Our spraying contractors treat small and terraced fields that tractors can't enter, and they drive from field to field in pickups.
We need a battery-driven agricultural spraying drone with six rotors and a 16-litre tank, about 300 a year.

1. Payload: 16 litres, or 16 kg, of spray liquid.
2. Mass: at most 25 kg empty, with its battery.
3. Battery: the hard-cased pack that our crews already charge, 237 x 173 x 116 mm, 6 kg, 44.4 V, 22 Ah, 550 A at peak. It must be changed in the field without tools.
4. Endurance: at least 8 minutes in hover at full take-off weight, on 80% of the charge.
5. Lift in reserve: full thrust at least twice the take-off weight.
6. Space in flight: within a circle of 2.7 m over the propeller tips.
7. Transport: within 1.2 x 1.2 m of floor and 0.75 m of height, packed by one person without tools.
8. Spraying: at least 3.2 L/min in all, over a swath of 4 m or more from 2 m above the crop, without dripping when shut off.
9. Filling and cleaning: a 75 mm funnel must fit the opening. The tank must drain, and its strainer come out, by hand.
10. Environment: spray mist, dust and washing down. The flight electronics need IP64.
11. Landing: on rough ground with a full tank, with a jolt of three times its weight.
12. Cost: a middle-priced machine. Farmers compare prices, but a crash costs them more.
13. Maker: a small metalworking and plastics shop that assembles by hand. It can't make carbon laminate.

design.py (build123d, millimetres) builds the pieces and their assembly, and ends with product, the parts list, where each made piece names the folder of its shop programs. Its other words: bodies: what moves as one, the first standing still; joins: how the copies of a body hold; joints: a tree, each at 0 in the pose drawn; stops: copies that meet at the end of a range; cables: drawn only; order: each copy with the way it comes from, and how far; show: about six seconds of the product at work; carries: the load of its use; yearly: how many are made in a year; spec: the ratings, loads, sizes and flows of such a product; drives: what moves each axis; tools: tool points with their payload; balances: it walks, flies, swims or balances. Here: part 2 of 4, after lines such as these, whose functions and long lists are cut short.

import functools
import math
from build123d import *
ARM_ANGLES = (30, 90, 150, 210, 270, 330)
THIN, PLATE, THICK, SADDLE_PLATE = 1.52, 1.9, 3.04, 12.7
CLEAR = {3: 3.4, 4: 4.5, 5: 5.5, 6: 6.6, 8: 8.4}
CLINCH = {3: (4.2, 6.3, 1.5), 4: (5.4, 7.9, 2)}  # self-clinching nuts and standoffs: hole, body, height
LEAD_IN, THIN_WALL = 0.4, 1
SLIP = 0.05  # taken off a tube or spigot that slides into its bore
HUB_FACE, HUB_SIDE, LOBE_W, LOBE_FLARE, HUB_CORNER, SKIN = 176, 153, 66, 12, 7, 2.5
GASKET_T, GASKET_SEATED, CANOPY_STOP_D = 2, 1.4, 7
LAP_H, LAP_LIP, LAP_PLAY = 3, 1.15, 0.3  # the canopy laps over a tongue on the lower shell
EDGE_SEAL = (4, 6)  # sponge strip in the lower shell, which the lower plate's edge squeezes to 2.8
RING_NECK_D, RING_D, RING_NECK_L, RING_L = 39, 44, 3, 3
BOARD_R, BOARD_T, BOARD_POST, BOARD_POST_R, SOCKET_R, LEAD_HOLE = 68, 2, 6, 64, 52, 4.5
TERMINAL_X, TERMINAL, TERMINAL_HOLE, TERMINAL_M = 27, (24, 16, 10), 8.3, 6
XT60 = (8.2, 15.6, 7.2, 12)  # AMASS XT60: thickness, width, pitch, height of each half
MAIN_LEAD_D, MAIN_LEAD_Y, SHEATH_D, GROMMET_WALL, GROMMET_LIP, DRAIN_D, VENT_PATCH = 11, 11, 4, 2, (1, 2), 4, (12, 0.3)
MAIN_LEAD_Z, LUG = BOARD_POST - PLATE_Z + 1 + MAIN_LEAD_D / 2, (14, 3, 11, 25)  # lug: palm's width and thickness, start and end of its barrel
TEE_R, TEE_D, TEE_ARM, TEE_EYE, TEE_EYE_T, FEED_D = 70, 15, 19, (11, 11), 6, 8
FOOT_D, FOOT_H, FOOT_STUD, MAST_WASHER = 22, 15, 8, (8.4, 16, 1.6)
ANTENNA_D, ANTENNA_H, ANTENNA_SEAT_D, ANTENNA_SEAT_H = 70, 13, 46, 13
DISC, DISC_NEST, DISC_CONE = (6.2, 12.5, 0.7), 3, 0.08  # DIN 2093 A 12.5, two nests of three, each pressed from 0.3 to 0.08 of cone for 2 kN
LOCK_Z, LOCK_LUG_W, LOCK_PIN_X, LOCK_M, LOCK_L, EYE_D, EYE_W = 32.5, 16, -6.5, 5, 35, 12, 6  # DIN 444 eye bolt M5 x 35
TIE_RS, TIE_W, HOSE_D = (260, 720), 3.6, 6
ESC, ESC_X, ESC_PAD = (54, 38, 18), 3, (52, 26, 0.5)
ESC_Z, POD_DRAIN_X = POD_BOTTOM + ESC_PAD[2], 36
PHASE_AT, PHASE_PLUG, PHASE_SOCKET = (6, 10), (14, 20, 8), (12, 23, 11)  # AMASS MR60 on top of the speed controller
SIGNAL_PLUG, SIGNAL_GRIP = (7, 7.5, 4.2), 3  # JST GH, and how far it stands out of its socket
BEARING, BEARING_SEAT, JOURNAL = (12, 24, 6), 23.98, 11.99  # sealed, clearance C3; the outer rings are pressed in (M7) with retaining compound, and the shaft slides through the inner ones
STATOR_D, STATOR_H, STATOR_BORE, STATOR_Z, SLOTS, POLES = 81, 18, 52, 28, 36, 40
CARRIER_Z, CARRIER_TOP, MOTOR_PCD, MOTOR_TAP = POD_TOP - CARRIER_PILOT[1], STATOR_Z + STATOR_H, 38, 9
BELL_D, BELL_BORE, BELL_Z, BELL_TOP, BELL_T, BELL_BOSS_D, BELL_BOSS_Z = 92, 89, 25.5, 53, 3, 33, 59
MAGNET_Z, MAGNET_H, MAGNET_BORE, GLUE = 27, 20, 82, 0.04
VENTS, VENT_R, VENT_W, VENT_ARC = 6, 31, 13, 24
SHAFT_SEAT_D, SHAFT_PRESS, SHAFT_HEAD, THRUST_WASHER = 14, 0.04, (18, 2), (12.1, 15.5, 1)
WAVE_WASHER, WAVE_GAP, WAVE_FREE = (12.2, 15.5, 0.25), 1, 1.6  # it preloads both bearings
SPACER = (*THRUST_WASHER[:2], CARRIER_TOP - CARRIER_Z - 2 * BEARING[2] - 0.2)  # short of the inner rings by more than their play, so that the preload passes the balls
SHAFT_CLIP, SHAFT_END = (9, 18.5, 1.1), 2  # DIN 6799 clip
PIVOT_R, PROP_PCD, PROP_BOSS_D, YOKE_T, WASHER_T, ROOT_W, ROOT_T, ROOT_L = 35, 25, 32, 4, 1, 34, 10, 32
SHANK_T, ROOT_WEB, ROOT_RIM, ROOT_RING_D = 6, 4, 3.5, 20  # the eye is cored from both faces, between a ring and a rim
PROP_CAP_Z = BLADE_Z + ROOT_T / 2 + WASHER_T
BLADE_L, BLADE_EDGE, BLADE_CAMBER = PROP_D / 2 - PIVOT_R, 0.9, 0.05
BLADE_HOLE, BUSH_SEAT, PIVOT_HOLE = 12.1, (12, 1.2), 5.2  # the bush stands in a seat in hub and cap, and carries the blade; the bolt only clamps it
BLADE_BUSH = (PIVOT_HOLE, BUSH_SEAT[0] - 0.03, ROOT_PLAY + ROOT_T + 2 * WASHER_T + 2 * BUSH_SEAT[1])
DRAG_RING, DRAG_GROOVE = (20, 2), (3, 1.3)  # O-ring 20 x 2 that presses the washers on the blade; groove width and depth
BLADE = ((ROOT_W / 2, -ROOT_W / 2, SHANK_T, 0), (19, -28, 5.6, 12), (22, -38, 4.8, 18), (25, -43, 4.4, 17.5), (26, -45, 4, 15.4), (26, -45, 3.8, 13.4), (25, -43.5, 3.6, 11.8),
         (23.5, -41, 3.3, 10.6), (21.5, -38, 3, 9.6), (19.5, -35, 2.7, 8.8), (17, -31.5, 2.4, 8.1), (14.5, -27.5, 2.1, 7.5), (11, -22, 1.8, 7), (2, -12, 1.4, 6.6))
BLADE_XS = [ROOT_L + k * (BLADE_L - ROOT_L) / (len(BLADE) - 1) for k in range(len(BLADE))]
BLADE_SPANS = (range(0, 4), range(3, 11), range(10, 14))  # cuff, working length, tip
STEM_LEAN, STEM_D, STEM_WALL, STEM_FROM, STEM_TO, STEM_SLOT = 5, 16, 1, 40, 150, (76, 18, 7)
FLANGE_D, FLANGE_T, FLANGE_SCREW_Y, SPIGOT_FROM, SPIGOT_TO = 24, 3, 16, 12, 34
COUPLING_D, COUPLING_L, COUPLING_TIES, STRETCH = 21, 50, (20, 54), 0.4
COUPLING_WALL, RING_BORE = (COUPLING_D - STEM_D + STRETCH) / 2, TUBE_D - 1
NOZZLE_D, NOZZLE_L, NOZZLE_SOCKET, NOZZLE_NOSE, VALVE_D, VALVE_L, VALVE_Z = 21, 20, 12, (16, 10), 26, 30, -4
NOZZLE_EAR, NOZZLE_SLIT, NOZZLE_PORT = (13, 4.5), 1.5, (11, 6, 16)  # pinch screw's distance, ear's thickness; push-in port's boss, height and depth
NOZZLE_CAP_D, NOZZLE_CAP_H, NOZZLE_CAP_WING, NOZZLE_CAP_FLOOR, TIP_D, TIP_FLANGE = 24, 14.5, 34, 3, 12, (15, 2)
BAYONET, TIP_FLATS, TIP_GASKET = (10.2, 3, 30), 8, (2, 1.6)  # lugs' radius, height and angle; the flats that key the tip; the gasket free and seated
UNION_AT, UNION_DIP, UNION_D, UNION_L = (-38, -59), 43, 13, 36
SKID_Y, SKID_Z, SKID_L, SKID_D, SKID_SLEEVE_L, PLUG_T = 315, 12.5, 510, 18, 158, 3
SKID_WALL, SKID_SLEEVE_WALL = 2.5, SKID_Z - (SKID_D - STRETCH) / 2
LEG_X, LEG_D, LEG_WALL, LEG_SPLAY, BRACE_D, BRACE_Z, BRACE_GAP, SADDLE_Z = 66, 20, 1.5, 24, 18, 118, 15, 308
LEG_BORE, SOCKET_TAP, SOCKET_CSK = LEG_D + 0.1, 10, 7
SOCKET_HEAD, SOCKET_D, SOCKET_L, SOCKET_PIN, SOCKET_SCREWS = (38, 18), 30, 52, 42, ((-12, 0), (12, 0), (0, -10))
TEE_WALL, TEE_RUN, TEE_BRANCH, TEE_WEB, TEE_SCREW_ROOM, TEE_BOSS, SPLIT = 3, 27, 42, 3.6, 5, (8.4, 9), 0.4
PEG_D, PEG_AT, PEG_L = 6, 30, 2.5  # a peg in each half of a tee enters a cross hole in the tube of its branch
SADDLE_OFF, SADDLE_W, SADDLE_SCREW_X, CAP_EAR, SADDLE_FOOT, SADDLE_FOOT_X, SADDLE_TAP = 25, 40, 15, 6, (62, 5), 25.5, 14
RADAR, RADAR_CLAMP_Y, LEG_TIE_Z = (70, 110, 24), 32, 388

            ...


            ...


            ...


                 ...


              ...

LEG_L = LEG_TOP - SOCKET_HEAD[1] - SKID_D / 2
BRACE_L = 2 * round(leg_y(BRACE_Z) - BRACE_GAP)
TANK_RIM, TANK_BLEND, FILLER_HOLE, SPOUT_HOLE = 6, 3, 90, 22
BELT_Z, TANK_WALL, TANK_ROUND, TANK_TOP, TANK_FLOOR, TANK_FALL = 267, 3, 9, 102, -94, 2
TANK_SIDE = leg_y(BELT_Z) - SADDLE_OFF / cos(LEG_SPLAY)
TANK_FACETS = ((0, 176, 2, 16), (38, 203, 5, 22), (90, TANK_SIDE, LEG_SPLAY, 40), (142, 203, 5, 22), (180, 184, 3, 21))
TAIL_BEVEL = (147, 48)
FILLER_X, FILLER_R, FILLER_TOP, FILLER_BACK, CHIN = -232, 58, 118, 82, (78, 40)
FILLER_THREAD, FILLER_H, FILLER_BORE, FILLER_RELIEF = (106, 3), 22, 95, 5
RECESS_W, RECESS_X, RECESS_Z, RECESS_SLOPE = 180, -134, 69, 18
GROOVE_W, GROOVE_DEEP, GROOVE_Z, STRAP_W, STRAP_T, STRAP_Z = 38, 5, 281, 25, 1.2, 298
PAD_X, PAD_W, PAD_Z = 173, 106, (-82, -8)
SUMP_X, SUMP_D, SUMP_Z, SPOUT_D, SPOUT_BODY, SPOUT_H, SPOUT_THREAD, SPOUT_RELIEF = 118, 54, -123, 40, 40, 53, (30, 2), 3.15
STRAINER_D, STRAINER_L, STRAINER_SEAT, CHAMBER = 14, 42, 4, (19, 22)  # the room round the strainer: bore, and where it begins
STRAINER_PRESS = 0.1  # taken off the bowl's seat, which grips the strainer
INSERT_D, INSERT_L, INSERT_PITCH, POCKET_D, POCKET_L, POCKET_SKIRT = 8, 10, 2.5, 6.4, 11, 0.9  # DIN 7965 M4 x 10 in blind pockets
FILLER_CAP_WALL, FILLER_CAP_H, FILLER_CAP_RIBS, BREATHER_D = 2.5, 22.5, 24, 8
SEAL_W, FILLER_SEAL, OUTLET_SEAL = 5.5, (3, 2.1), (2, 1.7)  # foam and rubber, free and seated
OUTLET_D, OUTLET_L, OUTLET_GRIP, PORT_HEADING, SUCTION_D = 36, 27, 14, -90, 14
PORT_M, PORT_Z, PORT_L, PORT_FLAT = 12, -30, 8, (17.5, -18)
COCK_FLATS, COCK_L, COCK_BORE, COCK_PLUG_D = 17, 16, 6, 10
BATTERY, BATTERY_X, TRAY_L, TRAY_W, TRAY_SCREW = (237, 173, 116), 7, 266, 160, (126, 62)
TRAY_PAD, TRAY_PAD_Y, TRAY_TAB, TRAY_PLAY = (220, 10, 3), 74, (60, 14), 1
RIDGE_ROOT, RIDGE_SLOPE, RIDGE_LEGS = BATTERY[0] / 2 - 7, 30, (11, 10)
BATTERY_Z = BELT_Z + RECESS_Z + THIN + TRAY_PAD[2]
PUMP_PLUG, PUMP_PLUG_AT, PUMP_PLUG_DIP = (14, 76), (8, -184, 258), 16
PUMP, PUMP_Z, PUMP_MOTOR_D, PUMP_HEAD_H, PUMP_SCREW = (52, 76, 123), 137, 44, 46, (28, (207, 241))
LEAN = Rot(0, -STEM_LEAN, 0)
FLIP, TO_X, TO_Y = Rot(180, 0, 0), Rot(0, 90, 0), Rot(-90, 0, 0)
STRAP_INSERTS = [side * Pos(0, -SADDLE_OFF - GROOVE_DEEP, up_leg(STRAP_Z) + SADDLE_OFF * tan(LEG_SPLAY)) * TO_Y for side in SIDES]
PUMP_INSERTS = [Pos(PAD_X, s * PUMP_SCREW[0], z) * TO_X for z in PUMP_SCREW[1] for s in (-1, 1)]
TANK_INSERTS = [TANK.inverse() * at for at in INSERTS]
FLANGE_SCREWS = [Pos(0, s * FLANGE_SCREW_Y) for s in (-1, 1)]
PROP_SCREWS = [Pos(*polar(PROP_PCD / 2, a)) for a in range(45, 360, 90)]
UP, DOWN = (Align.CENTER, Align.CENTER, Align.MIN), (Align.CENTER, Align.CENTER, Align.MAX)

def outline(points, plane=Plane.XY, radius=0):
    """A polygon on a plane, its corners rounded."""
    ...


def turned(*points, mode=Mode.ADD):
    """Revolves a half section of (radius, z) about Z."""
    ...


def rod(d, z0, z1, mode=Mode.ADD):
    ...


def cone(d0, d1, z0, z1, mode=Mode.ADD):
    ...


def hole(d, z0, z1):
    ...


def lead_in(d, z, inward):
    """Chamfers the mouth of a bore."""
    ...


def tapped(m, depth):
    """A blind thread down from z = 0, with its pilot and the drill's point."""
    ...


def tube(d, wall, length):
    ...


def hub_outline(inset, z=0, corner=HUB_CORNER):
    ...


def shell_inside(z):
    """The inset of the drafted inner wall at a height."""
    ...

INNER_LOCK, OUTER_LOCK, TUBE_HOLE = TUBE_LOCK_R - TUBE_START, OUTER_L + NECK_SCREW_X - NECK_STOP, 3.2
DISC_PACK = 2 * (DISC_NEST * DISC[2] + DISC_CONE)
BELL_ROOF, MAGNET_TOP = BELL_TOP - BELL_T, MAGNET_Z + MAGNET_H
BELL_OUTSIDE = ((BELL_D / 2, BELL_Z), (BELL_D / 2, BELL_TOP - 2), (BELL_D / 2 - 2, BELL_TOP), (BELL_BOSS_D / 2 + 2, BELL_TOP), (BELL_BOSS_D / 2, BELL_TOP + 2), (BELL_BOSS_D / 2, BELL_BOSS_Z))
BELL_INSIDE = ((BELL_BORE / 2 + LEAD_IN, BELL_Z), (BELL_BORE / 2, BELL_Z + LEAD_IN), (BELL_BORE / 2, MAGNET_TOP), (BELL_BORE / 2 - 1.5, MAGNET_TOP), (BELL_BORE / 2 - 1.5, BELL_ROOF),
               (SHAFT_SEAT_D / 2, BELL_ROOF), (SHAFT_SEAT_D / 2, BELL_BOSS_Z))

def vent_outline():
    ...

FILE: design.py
def make_bell():
    with BuildPart() as bell:
        turned(*BELL_OUTSIDE, *BELL_INSIDE[::-1])
        lead_in(SHAFT_SEAT_D, BELL_BOSS_Z, -1)
        with BuildSketch(Plane.XY.offset(BELL_ROOF)):
            with PolarLocations(0, VENTS):
                add(vent_outline())
        extrude(amount=BELL_T, mode=Mode.SUBTRACT)
        with Locations(PROP_SCREWS):
            Hole(1.5)
    return bell.part


SHAFT_CLIP_Z, SHAFT_SHOULDER_Z = CARRIER_Z - THRUST_WASHER[2], CARRIER_TOP + WAVE_GAP
SHAFT_GROOVE_Z = SHAFT_CLIP_Z - SHAFT_CLIP[2] - 0.05
SHAFT_Z = SHAFT_GROOVE_Z - SHAFT_END


def shaft_section(stock=0):
    journal, seat, head, top = JOURNAL / 2 + stock, (SHAFT_SEAT_D + SHAFT_PRESS) / 2 + stock, (SHAFT_HEAD[0] - SLIP) / 2, BELL_BOSS_Z + SHAFT_HEAD[1]
    return ((0, SHAFT_Z), (JOURNAL / 2 - LEAD_IN, SHAFT_Z), (journal, SHAFT_Z + LEAD_IN + stock), (journal, SHAFT_SHOULDER_Z), (seat, SHAFT_SHOULDER_Z), (seat, BELL_BOSS_Z), (head, BELL_BOSS_Z), (head, top), (0, top))


def make_shaft():  # its head centres the propeller and takes the bell's thrust, which a clip passes to the lower bearing
    with BuildPart() as shaft:
        turned(*shaft_section())
        hole(SHAFT_SEAT_D, SHAFT_GROOVE_Z, SHAFT_CLIP_Z)
        rod(SHAFT_CLIP[0], SHAFT_GROOVE_Z, SHAFT_CLIP_Z)
    return shaft.part


def make_thrust_washer():  # keeps the clip off the bearing's seal
    return make_ring(*THRUST_WASHER)


def make_bearing_spacer():  # backs the upper inner ring when the bell goes in or is struck
    return make_ring(*SPACER)


# ---- Propeller
def yoke_outline():
    with BuildSketch() as sketch:
        SlotCenterToCenter(2 * PIVOT_R, PROP_BOSS_D)
    return sketch.sketch


YOKE_H, DRAG_GROOVE_DS = PROP_CAP_Z - BELL_BOSS_Z, [DRAG_RING[0] + 2 * width for width in (DRAG_GROOVE[0], 0)]


def make_propeller_hub():
    with BuildPart() as hub:
        extrude(yoke_outline(), YOKE_T)
        rod(PROP_BOSS_D, 0, YOKE_H)
        Hole(SHAFT_HEAD[0] / 2)
        lead_in(SHAFT_HEAD[0], 0, 1)
        with Locations(PROP_SCREWS):
            Hole(CLEAR[3] / 2)
        with PolarLocations(PIVOT_R, 2):
            hole(DRAG_GROOVE_DS[0], YOKE_T - DRAG_GROOVE[1], YOKE_T)
            rod(DRAG_GROOVE_DS[1], YOKE_T - DRAG_GROOVE[1], YOKE_T)
            hole(BUSH_SEAT[0], YOKE_T - BUSH_SEAT[1], YOKE_T)
            Hole(PIVOT_HOLE / 2)
    return hub.part


def propeller_cap_outline():
    with BuildSketch() as sketch:
        add(yoke_outline())
        Circle(6, mode=Mode.SUBTRACT)
        with Locations(PROP_SCREWS):
            Circle(CLEAR[3] / 2, mode=Mode.SUBTRACT)
    return sketch.sketch


def make_propeller_cap():
    with BuildPart() as cap:
        extrude(propeller_cap_outline(), THICK, dir=(0, 0, 1))
        with PolarLocations(PIVOT_R, 2):
            hole(BUSH_SEAT[0], 0, BUSH_SEAT[1])
            Hole(PIVOT_HOLE / 2)
    return cap.part


def blade_line(k, side):
    """The upper skin (1), the mean line (0) or the lower skin (-1) of a section, from the leading edge back."""
    lead, trail, thick, pitch = BLADE[k]
    land, arch = (SHANK_T, 3, 1.5)[k] if k < 3 else BLADE_EDGE, BLADE_CAMBER * min(1, k / 2) * (lead - trail)
    chord, belly = [0, 0.04, 0.14, 0.32, 0.55, 0.8, 1], (0, 0.42, 0.82, 1, 0.82, 0.42, 0)
    places = [(lead + (trail - lead) * c, 4 * arch * c * (1 - c) + side * (land + b * (thick - land)) / 2) for c, b in zip(chord, belly)]
    return Edge.make_spline([Vector(BLADE_XS[k], y, y * tan(pitch) + z) for y, z in places], parameters=chord)


def blade_section(k):
    """An arched aerofoil with a narrow land at each edge; the first is the shank's rectangle."""
    upper, lower = blade_line(k, 1), blade_line(k, -1)
    return Face(Wire([upper, Edge.make_line(upper @ 1, lower @ 1), lower.reversed(), Edge.make_line(lower @ 0, upper @ 0)]))


def root_pocket():
    with BuildPart() as pocket:
        with BuildSketch(Plane.XY.offset(ROOT_WEB / 2)) as floor:
            Circle(ROOT_W / 2 - ROOT_RIM)
            Rectangle(ROOT_L - 1, ROOT_W - 2 * ROOT_RIM, align=(Align.MIN, Align.CENTER))
            fillet(floor.vertices().group_by(Axis.X)[-1], 4)
            Circle(ROOT_RING_D / 2, mode=Mode.SUBTRACT)
        extrude(amount=ROOT_T / 2)
        fillet(pocket.edges().group_by(Axis.Z)[0], 1.5)
    return pocket.part


@functools.cache
def blade_moulding():
    with BuildPart() as blade:
        with BuildSketch():
            Circle(ROOT_W / 2)
            Rectangle(ROOT_W / 2, ROOT_W, align=(Align.MIN, Align.CENTER))
        extrude(amount=ROOT_T / 2, both=True)
        extrude(outline([(ROOT_W / 2, -ROOT_T / 2), (ROOT_L, -SHANK_T / 2), (ROOT_L, SHANK_T / 2), (ROOT_W / 2, ROOT_T / 2)], Plane.XZ), ROOT_W / 2, both=True)
        with Locations(Pos(), FLIP):
            add(root_pocket(), mode=Mode.SUBTRACT)
        for span in BLADE_SPANS:
            loft([blade_section(k) for k in span])
    return blade.part


def make_left_blade():
    with BuildPart() as blade:
        add(blade_moulding())
        Hole(BLADE_HOLE / 2)
    return blade.part


def make_right_blade():
    with BuildPart() as blade:
        add(make_left_blade())
        mirror(about=Plane.XZ, mode=Mode.REPLACE)
    return blade.part


def make_blade_bush():
    return make_ring(*BLADE_BUSH)


# ---- Nozzle stem
def stem_flange_core():
    with BuildPart() as core:
        cone(FLANGE_D - 5, FLANGE_D - 6, 3, 2.5 - SPIGOT_FROM)
        cone(STEM_D - 5, STEM_D - 6, 2.5 - SPIGOT_FROM, -SPIGOT_TO)
    return core.part


FLANGE_FOOT, FLANGE_HOLE = Plane(LEAN.inverse()), 3.8


def make_stem_flange():
    """The spigot is z; the foot slants so that the stem leans outward."""
    with BuildPart() as flange:
        cone(FLANGE_D, FLANGE_D - 1.5, 3, -SPIGOT_FROM)
        cone(STEM_D + 0.2, STEM_D - 0.3, -SPIGOT_FROM, -SPIGOT_TO)
        split(bisect_by=FLANGE_FOOT, keep=Keep.BOTTOM)
        with BuildSketch(FLANGE_FOOT):
            Ellipse(FLANGE_D / 2 + 2, FLANGE_SCREW_Y + 6)
        extrude(amount=FLANGE_T, dir=(0, 0, -1))
        add(stem_flange_core(), mode=Mode.SUBTRACT)
        with Locations(FLANGE_SCREWS):
            Hole(FLANGE_HOLE / 2)
    return flange.part


def make_stem_coupling():  # yields when the stem strikes the crop
    with BuildPart() as coupling:
        tube(COUPLING_D, COUPLING_WALL, COUPLING_L)
    return coupling.part


STEM_L = STEM_TO - STEM_FROM


def make_stem():
    with BuildPart() as stem:
        tube(STEM_D, STEM_WALL, STEM_L)
        with BuildSketch(Plane.YZ):  # the hose enters here
            with Locations((0, STEM_TO - STEM_SLOT[0])):
                SlotOverall(*STEM_SLOT[1:], rotation=90)
        extrude(amount=-STEM_D, mode=Mode.SUBTRACT)
    return stem.part


# ---- Landing gear
LEG_PIN, LEG_PEG = LEG_L + SOCKET_HEAD[1] - SOCKET_PIN, PEG_AT - SKID_D / 2
BRACE_PEGS = [BRACE_L / 2 + s * (leg_y(BRACE_Z) - PEG_AT) for s in (-1, 1)]


def make_leg():
    with BuildPart() as leg:
        tube(LEG_D, LEG_WALL, LEG_L)
        with Locations(Pos(0, 0, LEG_PIN) * TO_X):
            Hole(TUBE_HOLE / 2)
        with Locations(Pos(0, 0, LEG_PEG) * TO_Y):
            Hole(PEG_D / 2)
    return leg.part


SOCKET = ((0, -SOCKET_L), (SOCKET_D / 2 - 1, -SOCKET_L), (SOCKET_D / 2, 1 - SOCKET_L), (SOCKET_D / 2, -SOCKET_HEAD[1] - 3), (SOCKET_D / 2 + 3, -SOCKET_HEAD[1]),
          (SOCKET_HEAD[0] / 2, -SOCKET_HEAD[1]), (SOCKET_HEAD[0] / 2, 9), (0, 9))


def make_leg_socket():
    top = Rot(-LEG_SPLAY, 0, 0)
    with BuildPart() as socket:
        turned(*SOCKET)
        split(bisect_by=Plane(top), keep=Keep.BOTTOM)
        hole(LEG_BORE, -SOCKET_L, -SOCKET_HEAD[1])
        lead_in(LEG_BORE, -SOCKET_L, 1)
        with Locations([top * Pos(*at) for at in SOCKET_SCREWS]):
            tapped(4, SOCKET_TAP)
        with Locations(Pos(0, 0, -SOCKET_PIN) * TO_X):
            hole(CLEAR[3], 0, SOCKET_D)
            hole(3, -SOCKET_D, 0)
            cone(SOCKET_CSK, CLEAR[3], SOCKET_D / 2, (SOCKET_D - SOCKET_CSK + CLEAR[3]) / 2, Mode.SUBTRACT)
    return socket.part


def make_skid():
    with BuildPart() as skid:
        tube(SKID_D, SKID_WALL, SKID_L - 2 * PLUG_T)
    return skid.part


def make_skid_sleeve():
    with BuildPart() as sleeve:
        tube(2 * SKID_Z, SKID_SLEEVE_WALL, SKID_SLEEVE_L)
    return sleeve.part


def make_brace():
    with BuildPart() as brace:
        tube(BRACE_D, THIN_WALL, BRACE_L)
        with Locations([Pos(0, 0, z) * TO_X for z in BRACE_PEGS]):
            Hole(PEG_D / 2)
    return brace.part


SKID_TEE, BRACE_TEE, MIRRORED_TEE = (SKID_D, LEG_D, 90), (LEG_D, BRACE_D, 90 - LEG_SPLAY), (LEG_D, BRACE_D, 90 + LEG_SPLAY)


def tee_screws(run_d, branch_d, angle):
    """One screw in each crotch: the first passes this half, the second comes from the other half into a boss."""
    y, off = run_d / 2 + TEE_WALL + TEE_SCREW_ROOM, branch_d / 2 + TEE_WALL + TEE_SCREW_ROOM
    return [Pos((y * cos(angle) + s * off) / sin(angle), y) for s in (1, -1)]


def tee_bores(run_d, branch_d, angle):
    with BuildPart() as bores:
        with Locations(TO_X):
            rod(run_d, -2 * TEE_RUN, 2 * TEE_RUN)
        with Locations(Rot(0, 0, angle) * TO_X):
            rod(branch_d, run_d / 2 - 1, 2 * TEE_BRANCH)
        with Locations(polar(PEG_AT, angle)):
            cone(PEG_D - 0.4, PEG_D - 0.2, branch_d / 2 - PEG_L, branch_d / 2 + 0.5, Mode.SUBTRACT)
    return bores.part


def tee_skin(run_d, branch_d, angle):
    with BuildPart() as skin:
        for d, turn, start, end in ((run_d, 0, -TEE_RUN, TEE_RUN), (branch_d, angle, 0, TEE_BRANCH)):
            with BuildPart(mode=Mode.PRIVATE) as barrel:
                with Locations(TO_X):
                    rod(d + 2 * TEE_WALL, start, end)
                split(bisect_by=Plane((end, 0, 0), z_dir=(cos(2), 0, sin(2))), keep=Keep.BOTTOM)
                split(bisect_by=Plane((start or 4, 0, 0), z_dir=(-cos(2), 0, sin(2))), keep=Keep.BOTTOM)
            add(barrel.part.rotate(Axis.Z, turn))
        with BuildSketch():
            for screw in tee_screws(run_d, branch_d, angle):
                SlotCenterPoint(screw.position / 2, screw.position, 11)
        extrude(amount=SPLIT + TEE_WEB, taper=2)
        with Locations(tee_screws(run_d, branch_d, angle)[1]):
            cone(TEE_BOSS[0], TEE_BOSS[0] - 0.4, 0, TEE_BOSS[1])
        split(bisect_by=Plane.XY.offset(SPLIT))
    return skin.part


def tee_half(*sizes):
    """Half of a split tee: the run is x, and the halves stand apart so that the screws squeeze the tubes."""
    with BuildPart() as half:
        add(tee_skin(*sizes))
        add(tee_bores(*sizes), mode=Mode.SUBTRACT)
        for at, d in zip(tee_screws(*sizes), (CLEAR[4], 4)):
            with Locations(at):
                Hole(d / 2)
    return half.part


def make_skid_tee():
    return tee_half(*SKID_TEE)


def make_left_brace_tee():
    return tee_half(*BRACE_TEE)


def make_right_brace_tee():
    return tee_half(*MIRRORED_TEE)


def saddle_outline():
    with BuildSketch() as sketch:
        with Locations((0, -SPLIT)):
            RectangleRounded(SADDLE_W, SADDLE_OFF - SPLIT, 1.5, align=(Align.CENTER, Align.MAX))
        with Locations((0, -SADDLE_OFF)):
            RectangleRounded(*SADDLE_FOOT, 1.5, align=(Align.CENTER, Align.MIN))
        Circle(LEG_D / 2, mode=Mode.SUBTRACT)
    return sketch.sketch


def strap_clamp_outline(d, foot):
    """A bow over a tube, with an ear on each side that reaches down to y = foot."""
    with BuildSketch() as sketch:
        Circle(d / 2 + 3)
        split(bisect_by=Plane.XZ.offset(-SPLIT), keep=Keep.BOTTOM)
        with Locations((0, SPLIT + CAP_EAR + 2)):
            RectangleRounded(SADDLE_W, SPLIT + CAP_EAR + 2 - foot, 1.5, align=(Align.CENTER, Align.MAX))
        Circle(d / 2, mode=Mode.SUBTRACT)
        Rectangle(d, d, align=(Align.CENTER, Align.MAX), mode=Mode.SUBTRACT)
    return sketch.sketch


def pipe_clamp(sketch, screw_x=SADDLE_SCREW_X):
    with BuildPart() as clamp:
        extrude(sketch, SADDLE_PLATE / 2, both=True)
        with Locations([Pos(x, 0) * TO_Y for x in (-screw_x, screw_x)]):
            Hole(CLEAR[4] / 2)
    return clamp.part


CLAMP_EAR_Y, RADAR_FOOT = SPLIT + CAP_EAR + 2, 2 * SPLIT - BRACE_D / 2


def make_tank_saddle():
    with BuildPart() as saddle:
        add(pipe_clamp(saddle_outline(), SADDLE_FOOT_X))
        with Locations([Pos(x, -SPLIT) * TO_Y for x in (-SADDLE_SCREW_X, SADDLE_SCREW_X)]):
            tapped(4, SADDLE_TAP)
    return saddle.part


def make_saddle_cap():
    return pipe_clamp(strap_clamp_outline(LEG_D, SPLIT))


def make_radar_clamp():
    return pipe_clamp(strap_clamp_outline(BRACE_D, RADAR_FOOT))


# ---- Tank
def facet(point, bearing, rise):
    """A plane through point that faces outward along the bearing, and upward by rise."""
    return Plane(point, z_dir=(cos(bearing) * cos(rise), sin(bearing) * cos(rise), sin(rise)))


def faceted(facets, inset):
    """The convex body inside the facets, less inset all round, with rounded edges."""
    with BuildPart() as block:
        Box(900, 900, 900)
        for plane in facets:
            split(bisect_by=plane.offset(-TANK_ROUND), keep=Keep.BOTTOM)
        offset(amount=TANK_ROUND - inset, kind=Kind.ARC)
    return block.part


def blend(builder, shape, mode, radius):
    """Adds or cuts the shape, and rounds the edges where it meets the body."""
    before = builder.part
    add(shape, mode=mode)
    fillet(new_edges(before, shape, combined=builder.part), radius)


@functools.cache
def tank_body(inset):
    """The outside of the tank (inset 0) or its room."""
    belt = [facet((*polar(r, b), 0), b, rise) for a, r, above, below in TANK_FACETS for b in {a, -a % 360} for rise in (above, -below)]
    ends = [facet((0, 0, TANK_TOP), 0, 90), facet((0, 0, TANK_FLOOR), 180, TANK_FALL - 90), facet((TAIL_BEVEL[0], 0, TANK_TOP), 0, 90 - TAIL_BEVEL[1])]
    filler = [facet(Vector(FILLER_X, 0) + Vector(*polar(FILLER_R, a)), a, 0) for a in (70, 95, 138, 180, 222, 265, 290)]
    filler += [facet((FILLER_X + FILLER_BACK, 0, 0), 0, 0), facet((0, 0, FILLER_TOP), 0, 90), facet((FILLER_X - FILLER_R, 0, CHIN[0]), 180, CHIN[1] - 90)]
    pad = [facet((PAD_X, 0, 0), 0, 0), facet((SUMP_X, 0, 0), 180, 0), facet((0, 0, PAD_Z[1] + 20), 0, 90), facet((0, 0, PAD_Z[0]), 0, -90)]
    pad += [facet((0, s * PAD_W / 2, 0), 90 * s, -2) for s in (-1, 1)]
    recess = [facet((0, 0, RECESS_Z), 0, -90), facet((0, 0, 2 * TANK_TOP), 0, 90), facet((RECESS_X, 0, RECESS_Z), 180, -RECESS_SLOPE), facet((2 * PAD_X, 0, 0), 0, 0)]
    recess += [facet((0, s * RECESS_W / 2, RECESS_Z), 90 * s, -RECESS_SLOPE) for s in (-1, 1)]
    with BuildPart(mode=Mode.PRIVATE) as sump:
        with Locations((SUMP_X, 0)):
            cone(SUMP_D + 10 - 2 * inset, SUMP_D - 2 * inset, TANK_FLOOR + 6, SUMP_Z + inset)
        fillet(sump.edges().sort_by(Axis.Z)[0], TANK_RIM - inset)
    with BuildPart() as body:
        add(faceted(belt + ends, inset))
        for lump in (faceted(filler, inset), faceted(pad, inset), sump.part):
            blend(body, lump, Mode.ADD, TANK_BLEND + inset)
        blend(body, faceted(recess, -inset), Mode.SUBTRACT, TANK_RIM - inset)
        for bearing in (90, 270):  # grooves for the strap
            floor = facet((*polar(TANK_SIDE - GROOVE_DEEP / cos(LEG_SPLAY), bearing), 0), bearing + 180, -LEG_SPLAY)
            walls = [floor, floor.reverse().offset(40), facet((0, 0, GROOVE_Z - BELT_Z), 0, -90), facet((0, 0, 2 * TANK_TOP), 0, 90)]
            blend(body, faceted(walls + [facet((*polar(GROOVE_W / 2 + 3, a), 0), a, -2) for a in (0, 180)], -inset), Mode.SUBTRACT, TANK_RIM - inset)
    return body.part


def insert_pocket():
    with BuildPart() as pocket:
        rod(POCKET_D, 0, -POCKET_L)
        fillet(pocket.faces().sort_by(Axis.Z)[0].edges(), POCKET_L - INSERT_L)
    return pocket.part


def insert_boss():  # the wall closes over each pocket, so that no hole reaches the liquid
    with BuildPart() as boss:
        r, end = POCKET_D / 2 + TANK_WALL, -POCKET_L - TANK_WALL
        turned((0, -TANK_WALL / 2), (r + POCKET_SKIRT + 0.5, -TANK_WALL / 2), (r + POCKET_SKIRT + 0.5, 0.5 - TANK_WALL), (r, -TANK_WALL - POCKET_SKIRT), (r, end), (0, end))
        fillet(boss.faces().sort_by(Axis.Z)[0].edges(), TANK_WALL)
    return boss.part


@functools.cache
def tank_moulding():
    with BuildPart() as moulding:
        add(tank_body(0))
        add(tank_body(TANK_WALL), mode=Mode.SUBTRACT)
        with Locations(TANK_INSERTS):
            add(insert_boss())
            add(insert_pocket(), mode=Mode.SUBTRACT)
    return moulding.part


def make_tank():
    with BuildPart() as tank:
        add(tank_moulding())
        with Locations((FILLER_X, 0, FILLER_TOP)):
            hole(FILLER_HOLE, 0, -2 * TANK_WALL)
        with Locations((SUMP_X, 0, SUMP_Z)):
            hole(SPOUT_HOLE, 0, 2 * TANK_WALL)
    return tank.part


def thread_end(thread, z, inward):
    """The chamfer that starts a male thread."""
    return (thread[0] / 2 - 0.65 * thread[1], z), (thread[0] / 2, z + inward * 0.65 * thread[1])


# Neck and spout are spin-welded into the tank
NECK_FOOT, NECK_SPIGOT, SPOUT_SPIGOT = FILLER_THREAD[0] / 2 - FILLER_THREAD[1], FILLER_HOLE / 2 - 0.1, SPOUT_HOLE / 2 - 0.1
FILLER_OUTSIDE = (*thread_end(FILLER_THREAD, FILLER_H, -1), (FILLER_THREAD[0] / 2, FILLER_RELIEF), (NECK_FOOT, FILLER_RELIEF), (NECK_FOOT, 0), (NECK_SPIGOT, 0), (NECK_SPIGOT, -TANK_WALL))
FILLER_INSIDE = ((FILLER_BORE / 2, FILLER_H), (FILLER_BORE / 2, FILLER_RELIEF + 4), (NECK_SPIGOT - 2.9, 3), (NECK_SPIGOT - 2.9, -TANK_WALL))
SPOUT_ROOT, SPOUT_BORE = (SPOUT_THREAD[0] / 2 - 0.75 * SPOUT_THREAD[1], -SPOUT_BODY - SPOUT_RELIEF), STRAINER_D + 0.1
SPOUT = (*thread_end(SPOUT_THREAD, -SPOUT_H, 1), (SPOUT_THREAD[0] / 2, SPOUT_ROOT[1]), SPOUT_ROOT, (SPOUT_ROOT[0], -SPOUT_BODY), (SPOUT_D / 2, -SPOUT_BODY),
         (SPOUT_D / 2, 0), (SPOUT_SPIGOT, 0), (SPOUT_SPIGOT, TANK_WALL))
SPOUT_INSIDE = ((CHAMBER[0] / 2, -SPOUT_H), (CHAMBER[0] / 2, -CHAMBER[1] - 1), (SPOUT_BORE / 2, 1 - CHAMBER[1]), (SPOUT_BORE / 2, TANK_WALL))
PORT = Pos(PORT_FLAT[0], 0, PORT_Z) * TO_X


def make_filler_neck():
    with BuildPart() as neck:
        turned(*FILLER_OUTSIDE, *FILLER_INSIDE[::-1])
    return neck.part


def make_spout():
    """The strainer's head. The welder stops it with its port toward one side of the tank, and the hose stays on it when the bowl comes off; the barb's O-ring seals on the flat."""
    with BuildPart() as spout:
        turned(*SPOUT, *SPOUT_INSIDE[::-1])
        with Locations((PORT_FLAT[0], 0, PORT_FLAT[1])):
            Box(SPOUT_D, SPOUT_D, SPOUT_H, align=(Align.MIN, Align.CENTER, Align.MAX), mode=Mode.SUBTRACT)
        with Locations(PORT):
            hole(PORT_M, 0, -PORT_FLAT[0])
    return spout.part


def filler_cap_room(d0=FILLER_THREAD[0], d1=FILLER_THREAD[0]):
    with BuildPart() as room:
        turned((0, 0), (d1 / 2, 0), (d0 / 2, FILLER_CAP_WALL - FILLER_CAP_H), (0, FILLER_CAP_WALL - FILLER_CAP_H))
        rod(BREATHER_D, 0, FILLER_CAP_WALL)
    return room.part


def filler_cap_skin():
    d, rim = FILLER_THREAD[0] + 2 * FILLER_CAP_WALL, FILLER_CAP_WALL - FILLER_CAP_H
    with BuildPart() as cap:
        cone(d + 0.6, d - 0.6, rim, FILLER_CAP_WALL)
        fillet(cap.edges().sort_by(Axis.Z)[-1], 2.5)
        with PolarLocations(d / 2 - 0.4, FILLER_CAP_RIBS):
            cone(3.6, 3, rim, -1)
    return cap.part


def make_filler_cap():
    """The seal lies under z = 0."""
    with BuildPart() as cap:
        add(filler_cap_skin())
        add(filler_cap_room(), mode=Mode.SUBTRACT)
    return cap.part


def flat_seal(d, thick):
    with BuildPart() as seal:
        tube(d, SEAL_W, thick)
    return seal.part


def make_filler_seal():  # closed-cell foam, which a hand can squeeze
    return flat_seal(FILLER_THREAD[0] + STRETCH, FILLER_SEAL[0])


def make_outlet_seal():
    return flat_seal(SPOUT_THREAD[0], OUTLET_SEAL[0])


OUTLET_OUTSIDE = ((OUTLET_D / 2 - 0.5, 0), (OUTLET_D / 2, -0.5), (OUTLET_D / 2, 3 - OUTLET_L), (OUTLET_D / 2 - 3, -OUTLET_L))
OUTLET_KNURL = (-1, -OUTLET_GRIP - 2)

def make_outlet():
    """A knurled bowl that a hand screws off the spout, with the strainer standing in it. Its cock drains the tank and flushes the strainer."""
    with BuildPart() as outlet:
        turned((0, 0), *OUTLET_OUTSIDE, (0, -OUTLET_L))
        hole(SPOUT_THREAD[0], 0, -OUTLET_GRIP)
        hole(STRAINER_D - STRAINER_PRESS, 0, -OUTLET_GRIP - STRAINER_SEAT)
        lead_in(STRAINER_D - STRAINER_PRESS, -OUTLET_GRIP, -1)
        Hole(PORT_M / 2)
    return outlet.part


TAB_ROOT, TAB_RISE = BATTERY[0] / 2 + TRAY_PLAY - THIN, TRAY_TAB[1] - THIN  # where the front tab's bend begins; its straight part


def battery_plate_outline(tab=0, ridge=0):
    """The tray, with so much of flat strip for the tab in front and the ridge behind."""
    with BuildSketch() as sketch:
        RectangleRounded(TRAY_L, TRAY_W, 8)
        for root, strip, turn in ((TAB_ROOT, tab, 180), (RIDGE_ROOT, ridge, 0)):
            with PolarLocations(root - 2, 1, turn):
                Rectangle(TRAY_L, TRAY_TAB[0] + 6, align=(Align.MIN, Align.CENTER), mode=Mode.SUBTRACT)
                Rectangle(strip + 2, TRAY_TAB[0], align=(Align.MIN, Align.CENTER))
        for side in (-1, 1):
            with Locations((0, side * TRAY_W / 4.4)), GridLocations(21, 0, 9, 1):
                SlotOverall(64, 9, rotation=side * 65, mode=Mode.SUBTRACT)
        with GridLocations(2 * TRAY_SCREW[0], 2 * TRAY_SCREW[1], 2, 2):
            Circle(CLEAR[4] / 2, mode=Mode.SUBTRACT)
    return sketch.sketch


def bent_strip(root, *bends):
    """The side view of a strip that leaves the tray at x = root. Each bend is an angle, upward if positive, and the straight after it."""
    with BuildSketch(Plane.XZ) as side:
        with BuildLine():
            for level, up, down in ((0, 2 * THIN, THIN), (THIN, THIN, 2 * THIN)):
                end = Vector(root, level)
                heading = 0
                for angle, straight in bends:
                    arc = JernArc(end, polar(1, heading), up if angle > 0 else down, angle)
                    heading += angle
                    end = PolarLine(arc @ 1, straight, heading) @ 1
            Line((root, 0), (root, THIN))
            PolarLine(end, THIN, heading - 90)
        make_face()
    return side.sketch


RIDGE = ((RIDGE_SLOPE, RIDGE_LEGS[0]), (-2 * RIDGE_SLOPE, RIDGE_LEGS[1]))


def make_battery_plate():  # the battery slides on two strips, over the ridge and up to the tab; the strap holds it down between them
    with BuildPart() as plate:
        extrude(battery_plate_outline(), THIN)
        extrude(bent_strip(TAB_ROOT, (90, TAB_RISE)).mirror(Plane.YZ), TRAY_TAB[0] / 2, both=True)
        extrude(bent_strip(RIDGE_ROOT, *RIDGE), TRAY_TAB[0] / 2, both=True)
    return plate.part


# ---- Standard parts
def hexagon(flats, z0, z1, mode=Mode.ADD):
    extrude(outline([polar(flats / 2 / cos(30), a) for a in range(0, 360, 60)], Plane.XY.offset(z0)), z1 - z0, dir=(0, 0, 1), mode=mode)


@functools.cache
def make_screw(kind, m, length):
    """ISO 4762 cap, ISO 7380 button or ISO 10642 countersunk screw."""
    tip = ((0, -length), (0.38 * m, -length), (m / 2, 0.12 * m - length))
    if kind == "ISO4762":
        r, top, key = {3: 2.75, 4: 3.5, 6: 5}[m], m, {3: 2.5, 4: 3, 6: 5}[m]
        head = ((m / 2, 0), (r, 0), (r, 0.9 * m), (r - 0.1 * m, m))
    elif kind == "ISO7380":
        r, top, key = 0.95 * m, 0.55 * m, {3: 2, 4: 2.5, 5: 3}[m]
        head = ((m / 2, 0), (r, 0), (r, 0.15 * top), (0.9 * r, 0.4 * top), (0.42 * r, top))
    else:
        r, top, key = 1.12 * m, 0, 2
        head = ((m / 2, -0.62 * m), (r, 0))
    with BuildPart() as screw:
        turned(*tip, *head, (0, top))
        hexagon(key, top - (0.55 if kind == "ISO4762" else 0.35) * m, top, Mode.SUBTRACT)
    return screw.part


def make_lock_nut(m):  # ISO 7040
    flats, body, top = {5: (8, 4.7, 6.2), 6: (10, 5.2, 7)}[m]
    with BuildPart() as nut:
        hexagon(flats, 0, body)
        cone(0.94 * flats, 0.8 * flats, body, top)
        Hole(m / 2)
    return nut.part


def make_mast_nut():  # ISO 4035 M8
    with BuildPart() as nut:
        hexagon(13, 0, 4)
        Hole(FOOT_STUD / 2)
    return nut.part


def make_ring(bore, d, t):
    with BuildPart() as ring:
        tube(d, (d - bore) / 2, t)
    return ring.part


def make_clinch_nut(m):
    shank, body, high = CLINCH[m]
    with BuildPart() as nut:
        rod(body, 0, high)
        rod(shank, -0.9, 0)
        Hole(m / 2)
    return nut.part


def make_disc_pack():
    inner, outer, nest = DISC[0] / 2, DISC[1] / 2, DISC_NEST * DISC[2]
    with BuildPart() as pack:
        turned((inner, 0), (outer, DISC_CONE), (outer, DISC_PACK - DISC_CONE), (inner, DISC_PACK), (inner, DISC_PACK - nest), (outer - 1, DISC_PACK / 2), (inner, nest))
    return pack.part


def make_wave_washer():  # drawn free
    bore, d, t = WAVE_WASHER
    with BuildPart() as washer:
        with BuildSketch(Plane.XZ):
            with BuildLine():
                Polyline((-d / 2, 0), (-d / 2, t))
                Polyline((d / 2, 0), (d / 2, t))
                for z in (0, t):
                    ThreePointArc((-d / 2, z), (0, z + WAVE_FREE - t), (d / 2, z))
            make_face()
        extrude(amount=d, both=True)
        add(make_ring(bore, d - 0.02, WAVE_FREE + 1), mode=Mode.INTERSECT)
    return washer.part


def make_e_clip(groove, d, t):  # DIN 6799
    with BuildPart() as clip:
        add(make_ring(groove, d, t))
        extrude(outline([(0, -0.35 * groove), (d, -0.9 * groove), (d, 0.9 * groove), (0, 0.35 * groove)]), t, mode=Mode.SUBTRACT)
    return clip.part


def make_eye_bolt():
    with BuildPart() as bolt:
        with Locations(TO_X):
            rod(LOCK_M, 0, LOCK_L)
        with Locations(TO_Y):
            rod(EYE_D, -EYE_W / 2, EYE_W / 2)
            Hole(LOCK_M / 2 + 0.03)
    return bolt.part


def make_lock_pin():
    with BuildPart() as pin:
        rod(LOCK_M, 0, LOCK_LUG_W)
        chamfer(pin.edges().filter_by(GeomType.CIRCLE), LEAD_IN)
    return pin.part


def make_o_ring(bore, cord):
    with BuildPart() as ring:
        Torus((bore + cord) / 2, cord / 2)
    return ring.part


def make_grommet(bore, d, sheet):
    with BuildPart() as grommet:
        rod(d + 2 * GROMMET_LIP[0], -GROMMET_LIP[1], sheet + GROMMET_LIP[1])
        hole(d + 2 * GROMMET_LIP[0], 0, sheet)
        rod(d, 0, sheet)
        Hole(bore / 2)
    return grommet.part


def make_edge_seal():  # closes the slot between the lower plate and the shell
    thick, high = EDGE_SEAL
    top = -RING_NECK_D / 2 - 0.2
    with BuildPart() as seal:
        for inset, mode in ((0, Mode.ADD), (thick, Mode.SUBTRACT)):
            loft([hub_outline(shell_inside(z) + inset, z, HUB_CORNER - 1) for z in (top, top - high)], ruled=True, mode=mode)
    return seal.part


def make_seam_seal():  # stuck in the canopy's rebate from one root ring to the next; the shell's tongue presses it
    with BuildPart() as seal:
        extrude(hub_outline(LAP_LIP), GASKET_T, dir=(0, 0, -1))
        extrude(hub_outline(LAP_LIP + GASKET_T), GASKET_T, dir=(0, 0, -1), mode=Mode.SUBTRACT)
        for s in (-1, 1):
            split(bisect_by=Plane((0, 0, 0), z_dir=(*polar(1, s * (ARM_ANGLES[0] - 90)), 0)).offset(RING_NECK_D / 2 - 0.6))
    return seal.part


def make_terminal():
    with BuildPart() as terminal:
        Box(*TERMINAL, align=UP)
        chamfer(terminal.edges().filter_by(Axis.Z), 1)
        rod(TERMINAL_HOLE - 0.3, -BOARD_T - 0.5, 0)
        hole(TERMINAL_M, -BOARD_T - 0.5, TERMINAL[2])
    return terminal.part


def make_lug():
    wide, thick, start, end = LUG
    with BuildPart() as lug:
        with BuildSketch():
            Circle(wide / 2)
            Rectangle(start + 2, wide, align=(Align.MIN, Align.CENTER))
        extrude(amount=thick)
        with Locations(Pos(0, 0, MAIN_LEAD_D / 2 + 0.2) * TO_X):
            rod(MAIN_LEAD_D, start, end)
            hole(MAIN_LEAD_D - 3, start + 3, end)
        Hole(CLEAR[TERMINAL_M] / 2)
    return lug.part


def make_lead_clip():  # keeps a pull on the battery leads off their terminals
    with BuildPart() as clip:
        with BuildSketch(Plane.YZ):
            Rectangle(2 * MAIN_LEAD_Y, 1, align=(Align.CENTER, Align.MIN))
            with Locations((0, MAIN_LEAD_D / 2 + 1)), GridLocations(2 * MAIN_LEAD_Y, 0, 2, 1):
                Circle(MAIN_LEAD_D / 2 + 1)
                Circle(MAIN_LEAD_D / 2, mode=Mode.SUBTRACT)
        extrude(amount=5, both=True)
        Hole(1.6)
    return clip.part


def make_insert():  # DIN 7965; it cuts its own thread, and is driven flush
    with BuildPart() as insert:
        rod(INSERT_D, 0, -INSERT_L)
        Hole(2)
    return insert.part


def make_skid_plug():
    with BuildPart() as plug:
        rod(2 * SKID_Z - 1, 0, PLUG_T)
        fillet(plug.edges().sort_by(Axis.Z)[-1], 2)
        rod(SKID_D - 2 * SKID_WALL + 0.6, -12, 0)
    return plug.part


def make_cable_tie(d, lead=0, count=1):
    """Round a tube, and round count leads that lie one above the other on it."""
    reach = lead and count * lead + 0.6
    with BuildPart() as tie:
        with BuildSketch():
            for grow, mode in ((1, Mode.ADD), (0, Mode.SUBTRACT)):
                Circle(d / 2 + grow, mode=mode)
                if lead:
                    with Locations((d / 2, 0)):
                        SlotOverall(2 * (reach + grow), lead + 0.6 + 2 * grow, mode=mode)
            with Locations((d / 2 + reach + 2.4, 0)):
                Rectangle(4, 5)
        extrude(amount=TIE_W / 2, both=True)
    return tie.part


# ---- Bought units
def make_case(length, width, height, corner=4):
    with BuildPart() as case:
        with BuildSketch():
            RectangleRounded(length, width, corner)
        extrude(amount=height)
        chamfer(case.edges().group_by(Axis.Z)[-1], min(corner, height) / 4)
    return case.part


def make_plug(length, width, height):
    """A plug that leaves its socket along x, keyed by two cut corners."""
    with BuildPart() as plug:
        Box(length, width, height, align=(Align.MIN, Align.CENTER, Align.CENTER))
        chamfer(plug.edges().filter_by(Axis.X).group_by(Axis.Z)[-1], height / 4)
    return plug.part


def signal_socket(x, y, z, turn):
    return Pos(x, y, z) * Rot(0, 0, turn) * Pos(SIGNAL_GRIP - SIGNAL_PLUG[0], 0)


CONTROLLER, DAMPER_T, RECEIVER, RECEIVER_Y, SIGNAL_PITCH, SIGNAL_Z = (74, 54, 17), 3, (46, 28, 12), -52, 9, 9
CONTROLLER_SOCKETS = {(end, k): signal_socket(end * CONTROLLER[0] / 2, k * SIGNAL_PITCH, SIGNAL_Z, 90 - 90 * end) for end in (1, -1) for k in range(-2, 3)}
SERIAL_Z = 4  # the radar's and the pump's signals have their own socket, under the one that feeds the flight controller
CONTROLLER_SOCKETS["serial"] = signal_socket(-CONTROLLER[0] / 2, 0, SERIAL_Z, 180)
CONTROLLER_SOCKETS["stop"] = signal_socket(-CONTROLLER[0] / 2, 2 * SIGNAL_PITCH, SERIAL_Z, 180)  # the radio stop's, under the antenna's
LAMP_SOCKET = signal_socket(ESC_X - ESC[0] / 2, 0, ESC_Z + ESC[2] / 3, 180)
PHASE_SOCKET_AT = Pos(*PHASE_AT, ESC_Z + ESC[2] + PHASE_SOCKET[2] / 2) * Rot(0, 0, 180) * Pos(-PHASE_PLUG[0] / 2, 0)


def make_flight_controller():
    with BuildPart() as controller:
        add(make_case(*CONTROLLER))
        with Locations(list(CONTROLLER_SOCKETS.values())):
            add(make_plug(*SIGNAL_PLUG), mode=Mode.SUBTRACT)
    return controller.part


def make_speed_controller():  # in its place in the pod
    with BuildPart() as controller:
        with Locations((ESC_X, 0, ESC_Z)):
            add(make_case(*ESC))
        with Locations((*PHASE_AT, ESC_Z + ESC[2] - 1)):
            Box(*PHASE_SOCKET[:2], PHASE_SOCKET[2] + 1, align=(Align.MIN, Align.CENTER, Align.MIN))
        for at, plug in ((PHASE_SOCKET_AT, PHASE_PLUG), (LAMP_SOCKET, SIGNAL_PLUG)):
            with Locations(at):
                add(make_plug(*plug), mode=Mode.SUBTRACT)
    return controller.part


def make_stator():  # laminated, wound and varnished
    with BuildPart() as stator:
        rod(STATOR_BORE + 7, STATOR_Z, CARRIER_TOP)
        with Locations((0, 0, STATOR_Z + STATOR_H / 2)):
            with PolarLocations(STATOR_BORE / 2 + 8, SLOTS):
                Box(9.6, 4.6, STATOR_H + 5)
            with PolarLocations(STATOR_D / 2 - 1.1, SLOTS):
                Box(2, 5.6, STATOR_H)
        Hole(STATOR_BORE / 2)
    return stator.part


def make_magnet_ring():
    with BuildPart() as ring:
        rod(BELL_BORE - GLUE, MAGNET_Z, MAGNET_TOP)
        Hole(MAGNET_BORE / 2 + 1.9)
        with Locations((0, 0, MAGNET_Z + MAGNET_H / 2)), PolarLocations(MAGNET_BORE / 2 + 1, POLES):
            Box(2, 5, MAGNET_H)
    return ring.part


def make_xt60(socket):
    thick, wide, pitch, high = XT60
    with BuildPart() as half:
        with BuildSketch() as face:
            Rectangle(thick, wide)
            chamfer(face.vertices().group_by(Axis.Y)[-1], 2.5)
        extrude(amount=high)
        with GridLocations(0, pitch, 1, 2):
            if socket:
                rod(LEAD_HOLE - 0.2, -BOARD_T - 1, 0)
                hole(3.5, high - 7, high)
            else:
                rod(3.5, -6, 0)
    return half.part


def make_antenna():
    with BuildPart() as antenna:
        rod(ANTENNA_D, 0, ANTENNA_H)
        fillet(antenna.edges().sort_by(Axis.Z)[-1], 8)
        chamfer(antenna.edges().sort_by(Axis.Z)[0], 3.5)
    return antenna.part


BATTERY_PLUG, PLUG_Z, PLUG_PIN = (28, 46, 22), 80, (12, 18)  # QS12 anti-spark plug
HANDLE, HANDLE_Z = (38, 110, 16, 8), 45  # reach, width, height and thickness


def make_battery():
    reach, wide, high, thick = HANDLE
    with BuildPart() as battery:
        Box(*BATTERY, align=UP)
        fillet(battery.edges(), 3)
        with BuildSketch(Plane.XY.offset(HANDLE_Z)), Locations((BATTERY[0] / 2, 0)):
            RectangleRounded(2 * reach, wide, 2 * thick)
            RectangleRounded(2 * (reach - thick), wide - 2 * thick, thick, mode=Mode.SUBTRACT)
        extrude(amount=high / 2, both=True)
        with Locations([Pos(BATTERY[0] / 2, s * MAIN_LEAD_Y, PLUG_Z) * TO_X for s in (-1, 1)]):
            hole(PLUG_PIN[0], 0, -PLUG_PIN[1] - 2)
    return battery.part


def make_battery_plug():
    with BuildPart() as plug:
        add(make_plug(*BATTERY_PLUG))
        with Locations([Pos(0, s * MAIN_LEAD_Y, 0) * TO_X for s in (-1, 1)]):
            rod(PLUG_PIN[0], 0, -PLUG_PIN[1])
    return plug.part


def make_pump_plug(socket):
    """Half of the connector in the pump's lead, with its tapered boot; the halves meet at z = 0."""
    (d, length), grip = PUMP_PLUG, PUMP_PLUG[1] / 4
    with BuildPart() as half:
        rod(d - 2, 0, grip)
        cone(d - 3, SHEATH_D + 3, grip, length / 2)
        if socket:
            rod(d, 0, 2 * grip / 3)
            hole(d / 2, 0, grip / 3)
        else:
            rod(d / 2, -grip / 3, 0)
        hole(SHEATH_D, grip / 2, length / 2)
    return half.part


def make_strap():
    """Hook-and-loop webbing from one groove over the battery to the other."""
    def floor(z):
        return leg_y(z) - (SADDLE_OFF + GROOVE_DEEP) / cos(LEG_SPLAY), z
    top = BATTERY_Z + BATTERY[2]
    under = [floor(STRAP_Z - 10), floor(BELT_Z + TANK_TOP + 2), (BATTERY[1] / 2 - 1, top)]
    over = [(y + STRAP_T * cos(a), z + STRAP_T * sin(a)) for (y, z), a in zip(under, (LEG_SPLAY, LEG_SPLAY + 3, 60))]
    with BuildPart() as strap:
        extrude(outline(under + [(-y, z) for y, z in under[::-1]] + [(-y, z) for y, z in over] + over[::-1], Plane.YZ), STRAP_W / 2, both=True)
        with Locations(STRAP_INSERTS):
            hole(CLEAR[4], -1, 3)
    return strap.part


PUMP_AXIS, PUMP_PORT_Z, PUMP_FOOT_T = PUMP[0] / 2 - 1, 24, 3


def make_pump():
    """The foot is x = 0, the head is down."""
    with BuildPart() as pump:
        with Locations((PUMP_AXIS, 0)):
            add(make_case(PUMP[0] - 4, 54, PUMP_HEAD_H, 9))
            rod(PUMP_MOTOR_D, PUMP_HEAD_H, PUMP[2])
            rod(20, -6, 0)
        fillet(pump.edges().sort_by(Axis.Z)[-1], 4)
        with BuildSketch(Plane.YZ):
            with Locations((0, sum(PUMP_SCREW[1]) / 2 - PUMP_Z)):
                RectangleRounded(PUMP[1], 56, 6)
        extrude(amount=PUMP_FOOT_T)
        with Locations((0, 0, sum(PUMP_SCREW[1]) / 2 - PUMP_Z)):
            Box(10, 26, 50, align=(Align.MIN, Align.CENTER, Align.CENTER))
        with Locations([Pos(-PAD_X, 0, -PUMP_Z) * at for at in PUMP_INSERTS]):
            hole(CLEAR[4], 0, PUMP_FOOT_T)
        with Locations(Pos(PUMP_AXIS, 0, PUMP_PORT_Z) * TO_Y):
            rod(10.5, -PUMP[1] / 2, 0)
            rod(18, 0, PUMP[1] / 2 - 6)
            hole(12, PUMP[1] / 2 - 16, PUMP[1] / 2)
            Hole(3)
        with Locations((PUMP_AXIS, 0)):
            hole(6, PUMP_HEAD_H - 10, PUMP[2])
            hole(30, PUMP_HEAD_H + 16, PUMP[2] - 16)
    return pump.part


def make_pump_rotor():
    with BuildPart() as rotor:
        rod(5.94, PUMP_HEAD_H - 9.9, PUMP[2] - 0.5)
        rod(29, PUMP_HEAD_H + 16.5, PUMP[2] - 16.5)
    return rotor.part


def make_flow_meter():
    with BuildPart() as meter:
        rod(12, -9, 42)
        rod(17, 0, 5)
        rod(FEED_D + 6, 32, 42)
        hole(FEED_D, 32, 42)
        with Locations(Pos(0, 0, 20) * TO_X):
            rod(28, -10, 10)
        Hole(3)
    return meter.part


def make_barb():
    with BuildPart() as barb:
        rod(PORT_M, -PORT_L, 0)
        hexagon(14, 0, 8)
        cone(11, 10, 8, 21)
        Hole(3.5)
    return barb.part


def make_strainer():
    with BuildPart() as strainer:
        tube(STRAINER_D, 0.6, STRAINER_L)
        with Locations([Pos(0, 0, z) * Rot(0, 0, a) * TO_X for z in range(9, STRAINER_L - 9, 7) for a in range(30, 180, 60)]):
            Hole(2.6)
    return strainer.part


def make_drain_cock():
    with BuildPart() as cock:
        rod(PORT_M, 0, PORT_L)
        hexagon(COCK_FLATS, -COCK_L, 0)
        cone(10, 9, -COCK_L, -COCK_L - 8)
        Hole(COCK_BORE / 2)
        with Locations(Pos(0, 0, -COCK_L / 2) * TO_Y):
            hole(COCK_PLUG_D, -COCK_FLATS, COCK_FLATS / 2 - 2)
    return cock.part


def make_drain_plug():  # the cock's plug with its wing, shut
    with BuildPart() as plug:
        with Locations(TO_Y):
            rod(COCK_PLUG_D - 0.06, -COCK_FLATS / 2 - 3, COCK_FLATS / 2 - 2.05)
        with Locations((0, -COCK_FLATS / 2 - 2)):
            Box(COCK_L - 2, 9, 3, align=(Align.CENTER, Align.MAX, Align.CENTER))
        with Locations(TO_X):
            Hole(COCK_BORE / 2)
    return plug.part


def make_breather():
    with BuildPart() as breather:
        rod(18, 0, 3)
        fillet(breather.edges().sort_by(Axis.Z)[-1], 2)
        rod(BREATHER_D, -FILLER_CAP_WALL, 0)
        cone(BREATHER_D + 0.8, BREATHER_D - 1, -FILLER_CAP_WALL, -6)
        Hole(0.75)
    return breather.part


def make_hose_tee(ports=(90, 0, -90)):
    """A push-fit tee, or with two ports an elbow, with one eye for a screw. The port along x is the arm's, and smaller."""
    with BuildPart() as tee:
        with Locations(Pos(TEE_EYE[0] / 2, -TEE_EYE[1] / 2, TEE_D / 2) * Rot(0, 0, -45)):
            Box(math.hypot(*TEE_EYE) + 8, 8, TEE_EYE_T, align=DOWN)
        Box(TEE_D, TEE_D, TEE_D)
        with Locations([Rot(0, 0, a) * TO_X for a in ports]):
            rod(TEE_D - 1, 0, TEE_ARM)
        for a in ports:
            with Locations(Rot(0, 0, a) * TO_X):
                hole(FEED_D if a else HOSE_D, 0, TEE_ARM)
        with Locations((TEE_EYE[0], -TEE_EYE[1])):
            Hole(1.6)
            hole(6.2, -TEE_D, TEE_D / 2 - TEE_EYE_T)
    return tee.part


def make_union():
    with BuildPart() as union:
        rod(UNION_D - 3, -UNION_L / 2, UNION_L / 2)
        with Locations(Pos(), FLIP):
            rod(UNION_D, 3, UNION_L / 2 - 2)
        Hole(HOSE_D / 2)
    return union.part


def sector(r, z0, z1, start, angle, mode=Mode.ADD):
    revolve(outline([(0, z0), (r, z0), (r, z1), (0, z1)], Plane.XZ.rotated((0, 0, start))), Axis.Z, angle, mode=mode)


TIP_Z = -NOZZLE_L - NOZZLE_NOSE[1]
LUG_Z, NOZZLE_SCREW = -NOZZLE_L - 3, Pos(-NOZZLE_EAR[0], 0, NOZZLE_SOCKET / 2) * TO_Y


def make_nozzle_body():
    """A clamp-on body with an anti-drip valve on its side and two bayonet lugs; z = 0 is the stem's end.

    The hose is drawn out of the stem and pushed into the port; then the body goes on, and is turned across the flight and pinched."""
    (boss, high, deep), (lug_r, lug_h, lug) = NOZZLE_PORT, BAYONET
    with BuildPart() as body:
        rod(NOZZLE_D, NOZZLE_SOCKET, -NOZZLE_L)
        rod(NOZZLE_NOSE[0], -NOZZLE_L, TIP_Z + TIP_GASKET[1])
        for a in (90, 270):
            sector(lug_r, LUG_Z - lug_h, LUG_Z, a - lug / 2, lug)
        with Locations(Pos(0, 0, VALVE_Z) * TO_X):
            rod(VALVE_D - 8, 0, VALVE_L)
            rod(VALVE_D, VALVE_L - 18, VALVE_L - 3)
        with Locations((0, 0, NOZZLE_SOCKET / 2)):
            Box(NOZZLE_EAR[0] + 3.5, 2 * NOZZLE_EAR[1] + NOZZLE_SLIT, 8, align=(Align.MAX, Align.CENTER, Align.CENTER))
        hole(STEM_D + 0.1, 0, NOZZLE_SOCKET)
        lead_in(STEM_D + 0.1, NOZZLE_SOCKET, -1)
        Box(NOZZLE_D, NOZZLE_SLIT, NOZZLE_SOCKET, align=(Align.MAX, Align.CENTER, Align.MIN), mode=Mode.SUBTRACT)
        with Locations(NOZZLE_SCREW):
            hole(CLEAR[3], 0, NOZZLE_D)
            hole(3, -NOZZLE_D, 0)
        rod(boss, 0, high)
        hole(HOSE_D, high - deep, high)
        Hole(2)
    return body.part


def make_nozzle_cap():
    """A quarter-turn cap, locked; its slot keys the tip. z = 0 is the top of the tip's flange."""
    (lug_r, lug_h, lug), floor, ledge = BAYONET, -TIP_FLANGE[1], LUG_Z - TIP_Z
    foot, top = floor - NOZZLE_CAP_FLOOR, floor - NOZZLE_CAP_FLOOR + NOZZLE_CAP_H
    with BuildPart() as cap:
        cone(NOZZLE_CAP_D - 1, NOZZLE_CAP_D, foot, top)
        fillet(cap.edges().sort_by(Axis.Z)[0], 2)
        with BuildSketch(Plane.XY.offset(top)):
            RectangleRounded(3.4, NOZZLE_CAP_WING, 1)
        extrude(amount=floor - top, taper=2)
        hole(NOZZLE_NOSE[0] + 0.3, 0, top)
        hole(TIP_FLANGE[0] + 0.2, floor, 0)
        for a in (0, 180):
            sector(lug_r + 0.3, ledge - lug_h - 0.3, ledge, a - lug / 2 - 2, 92 + lug, Mode.SUBTRACT)
            sector(lug_r + 0.3, ledge, top, a - lug / 2 - 2, lug + 4, Mode.SUBTRACT)
        with BuildSketch(Plane.XY.offset(foot)):
            Circle(TIP_D / 2 + 0.15)
            Rectangle(TIP_FLATS + 0.15, NOZZLE_CAP_D, mode=Mode.INTERSECT)
        extrude(amount=NOZZLE_CAP_FLOOR, mode=Mode.SUBTRACT)
    return cap.part


def make_nozzle_tip():
    with BuildPart() as tip:
        cone(TIP_D, TIP_D - 3, -TIP_FLANGE[1], -13)
        Box(TIP_FLATS, TIP_D, 13, align=DOWN, mode=Mode.INTERSECT)
        rod(TIP_FLANGE[0], -TIP_FLANGE[1], 0)
        hole(4, 0, -10)
        Hole(0.5)
        extrude(outline([(-1, -13), (1, -13), (0, -10.5)], Plane.XZ), TIP_D, both=True, mode=Mode.SUBTRACT)
    return tip.part


RADAR_SCREWS = [Pos(x, y) for y in (-RADAR_CLAMP_Y, RADAR_CLAMP_Y) for x in (-SADDLE_SCREW_X, SADDLE_SCREW_X)]


def make_radar():
    """The back is z = 0, the radome looks down."""
    with BuildPart() as radar:
        with BuildSketch():
            RectangleRounded(*RADAR[:2], 10)
        extrude(amount=-RADAR[2])
        chamfer(radar.edges().group_by(Axis.Z)[0], 6)
        with Locations(RADAR_SCREWS):
            hole(4, 0, -10)
    return radar.part


# ---- Places of the other copies
RADAR_AT = Pos(-LEG_X, 0, BRACE_Z - BRACE_D / 2)
PUMP_AT = Pos(PAD_X, 0, PUMP_Z)
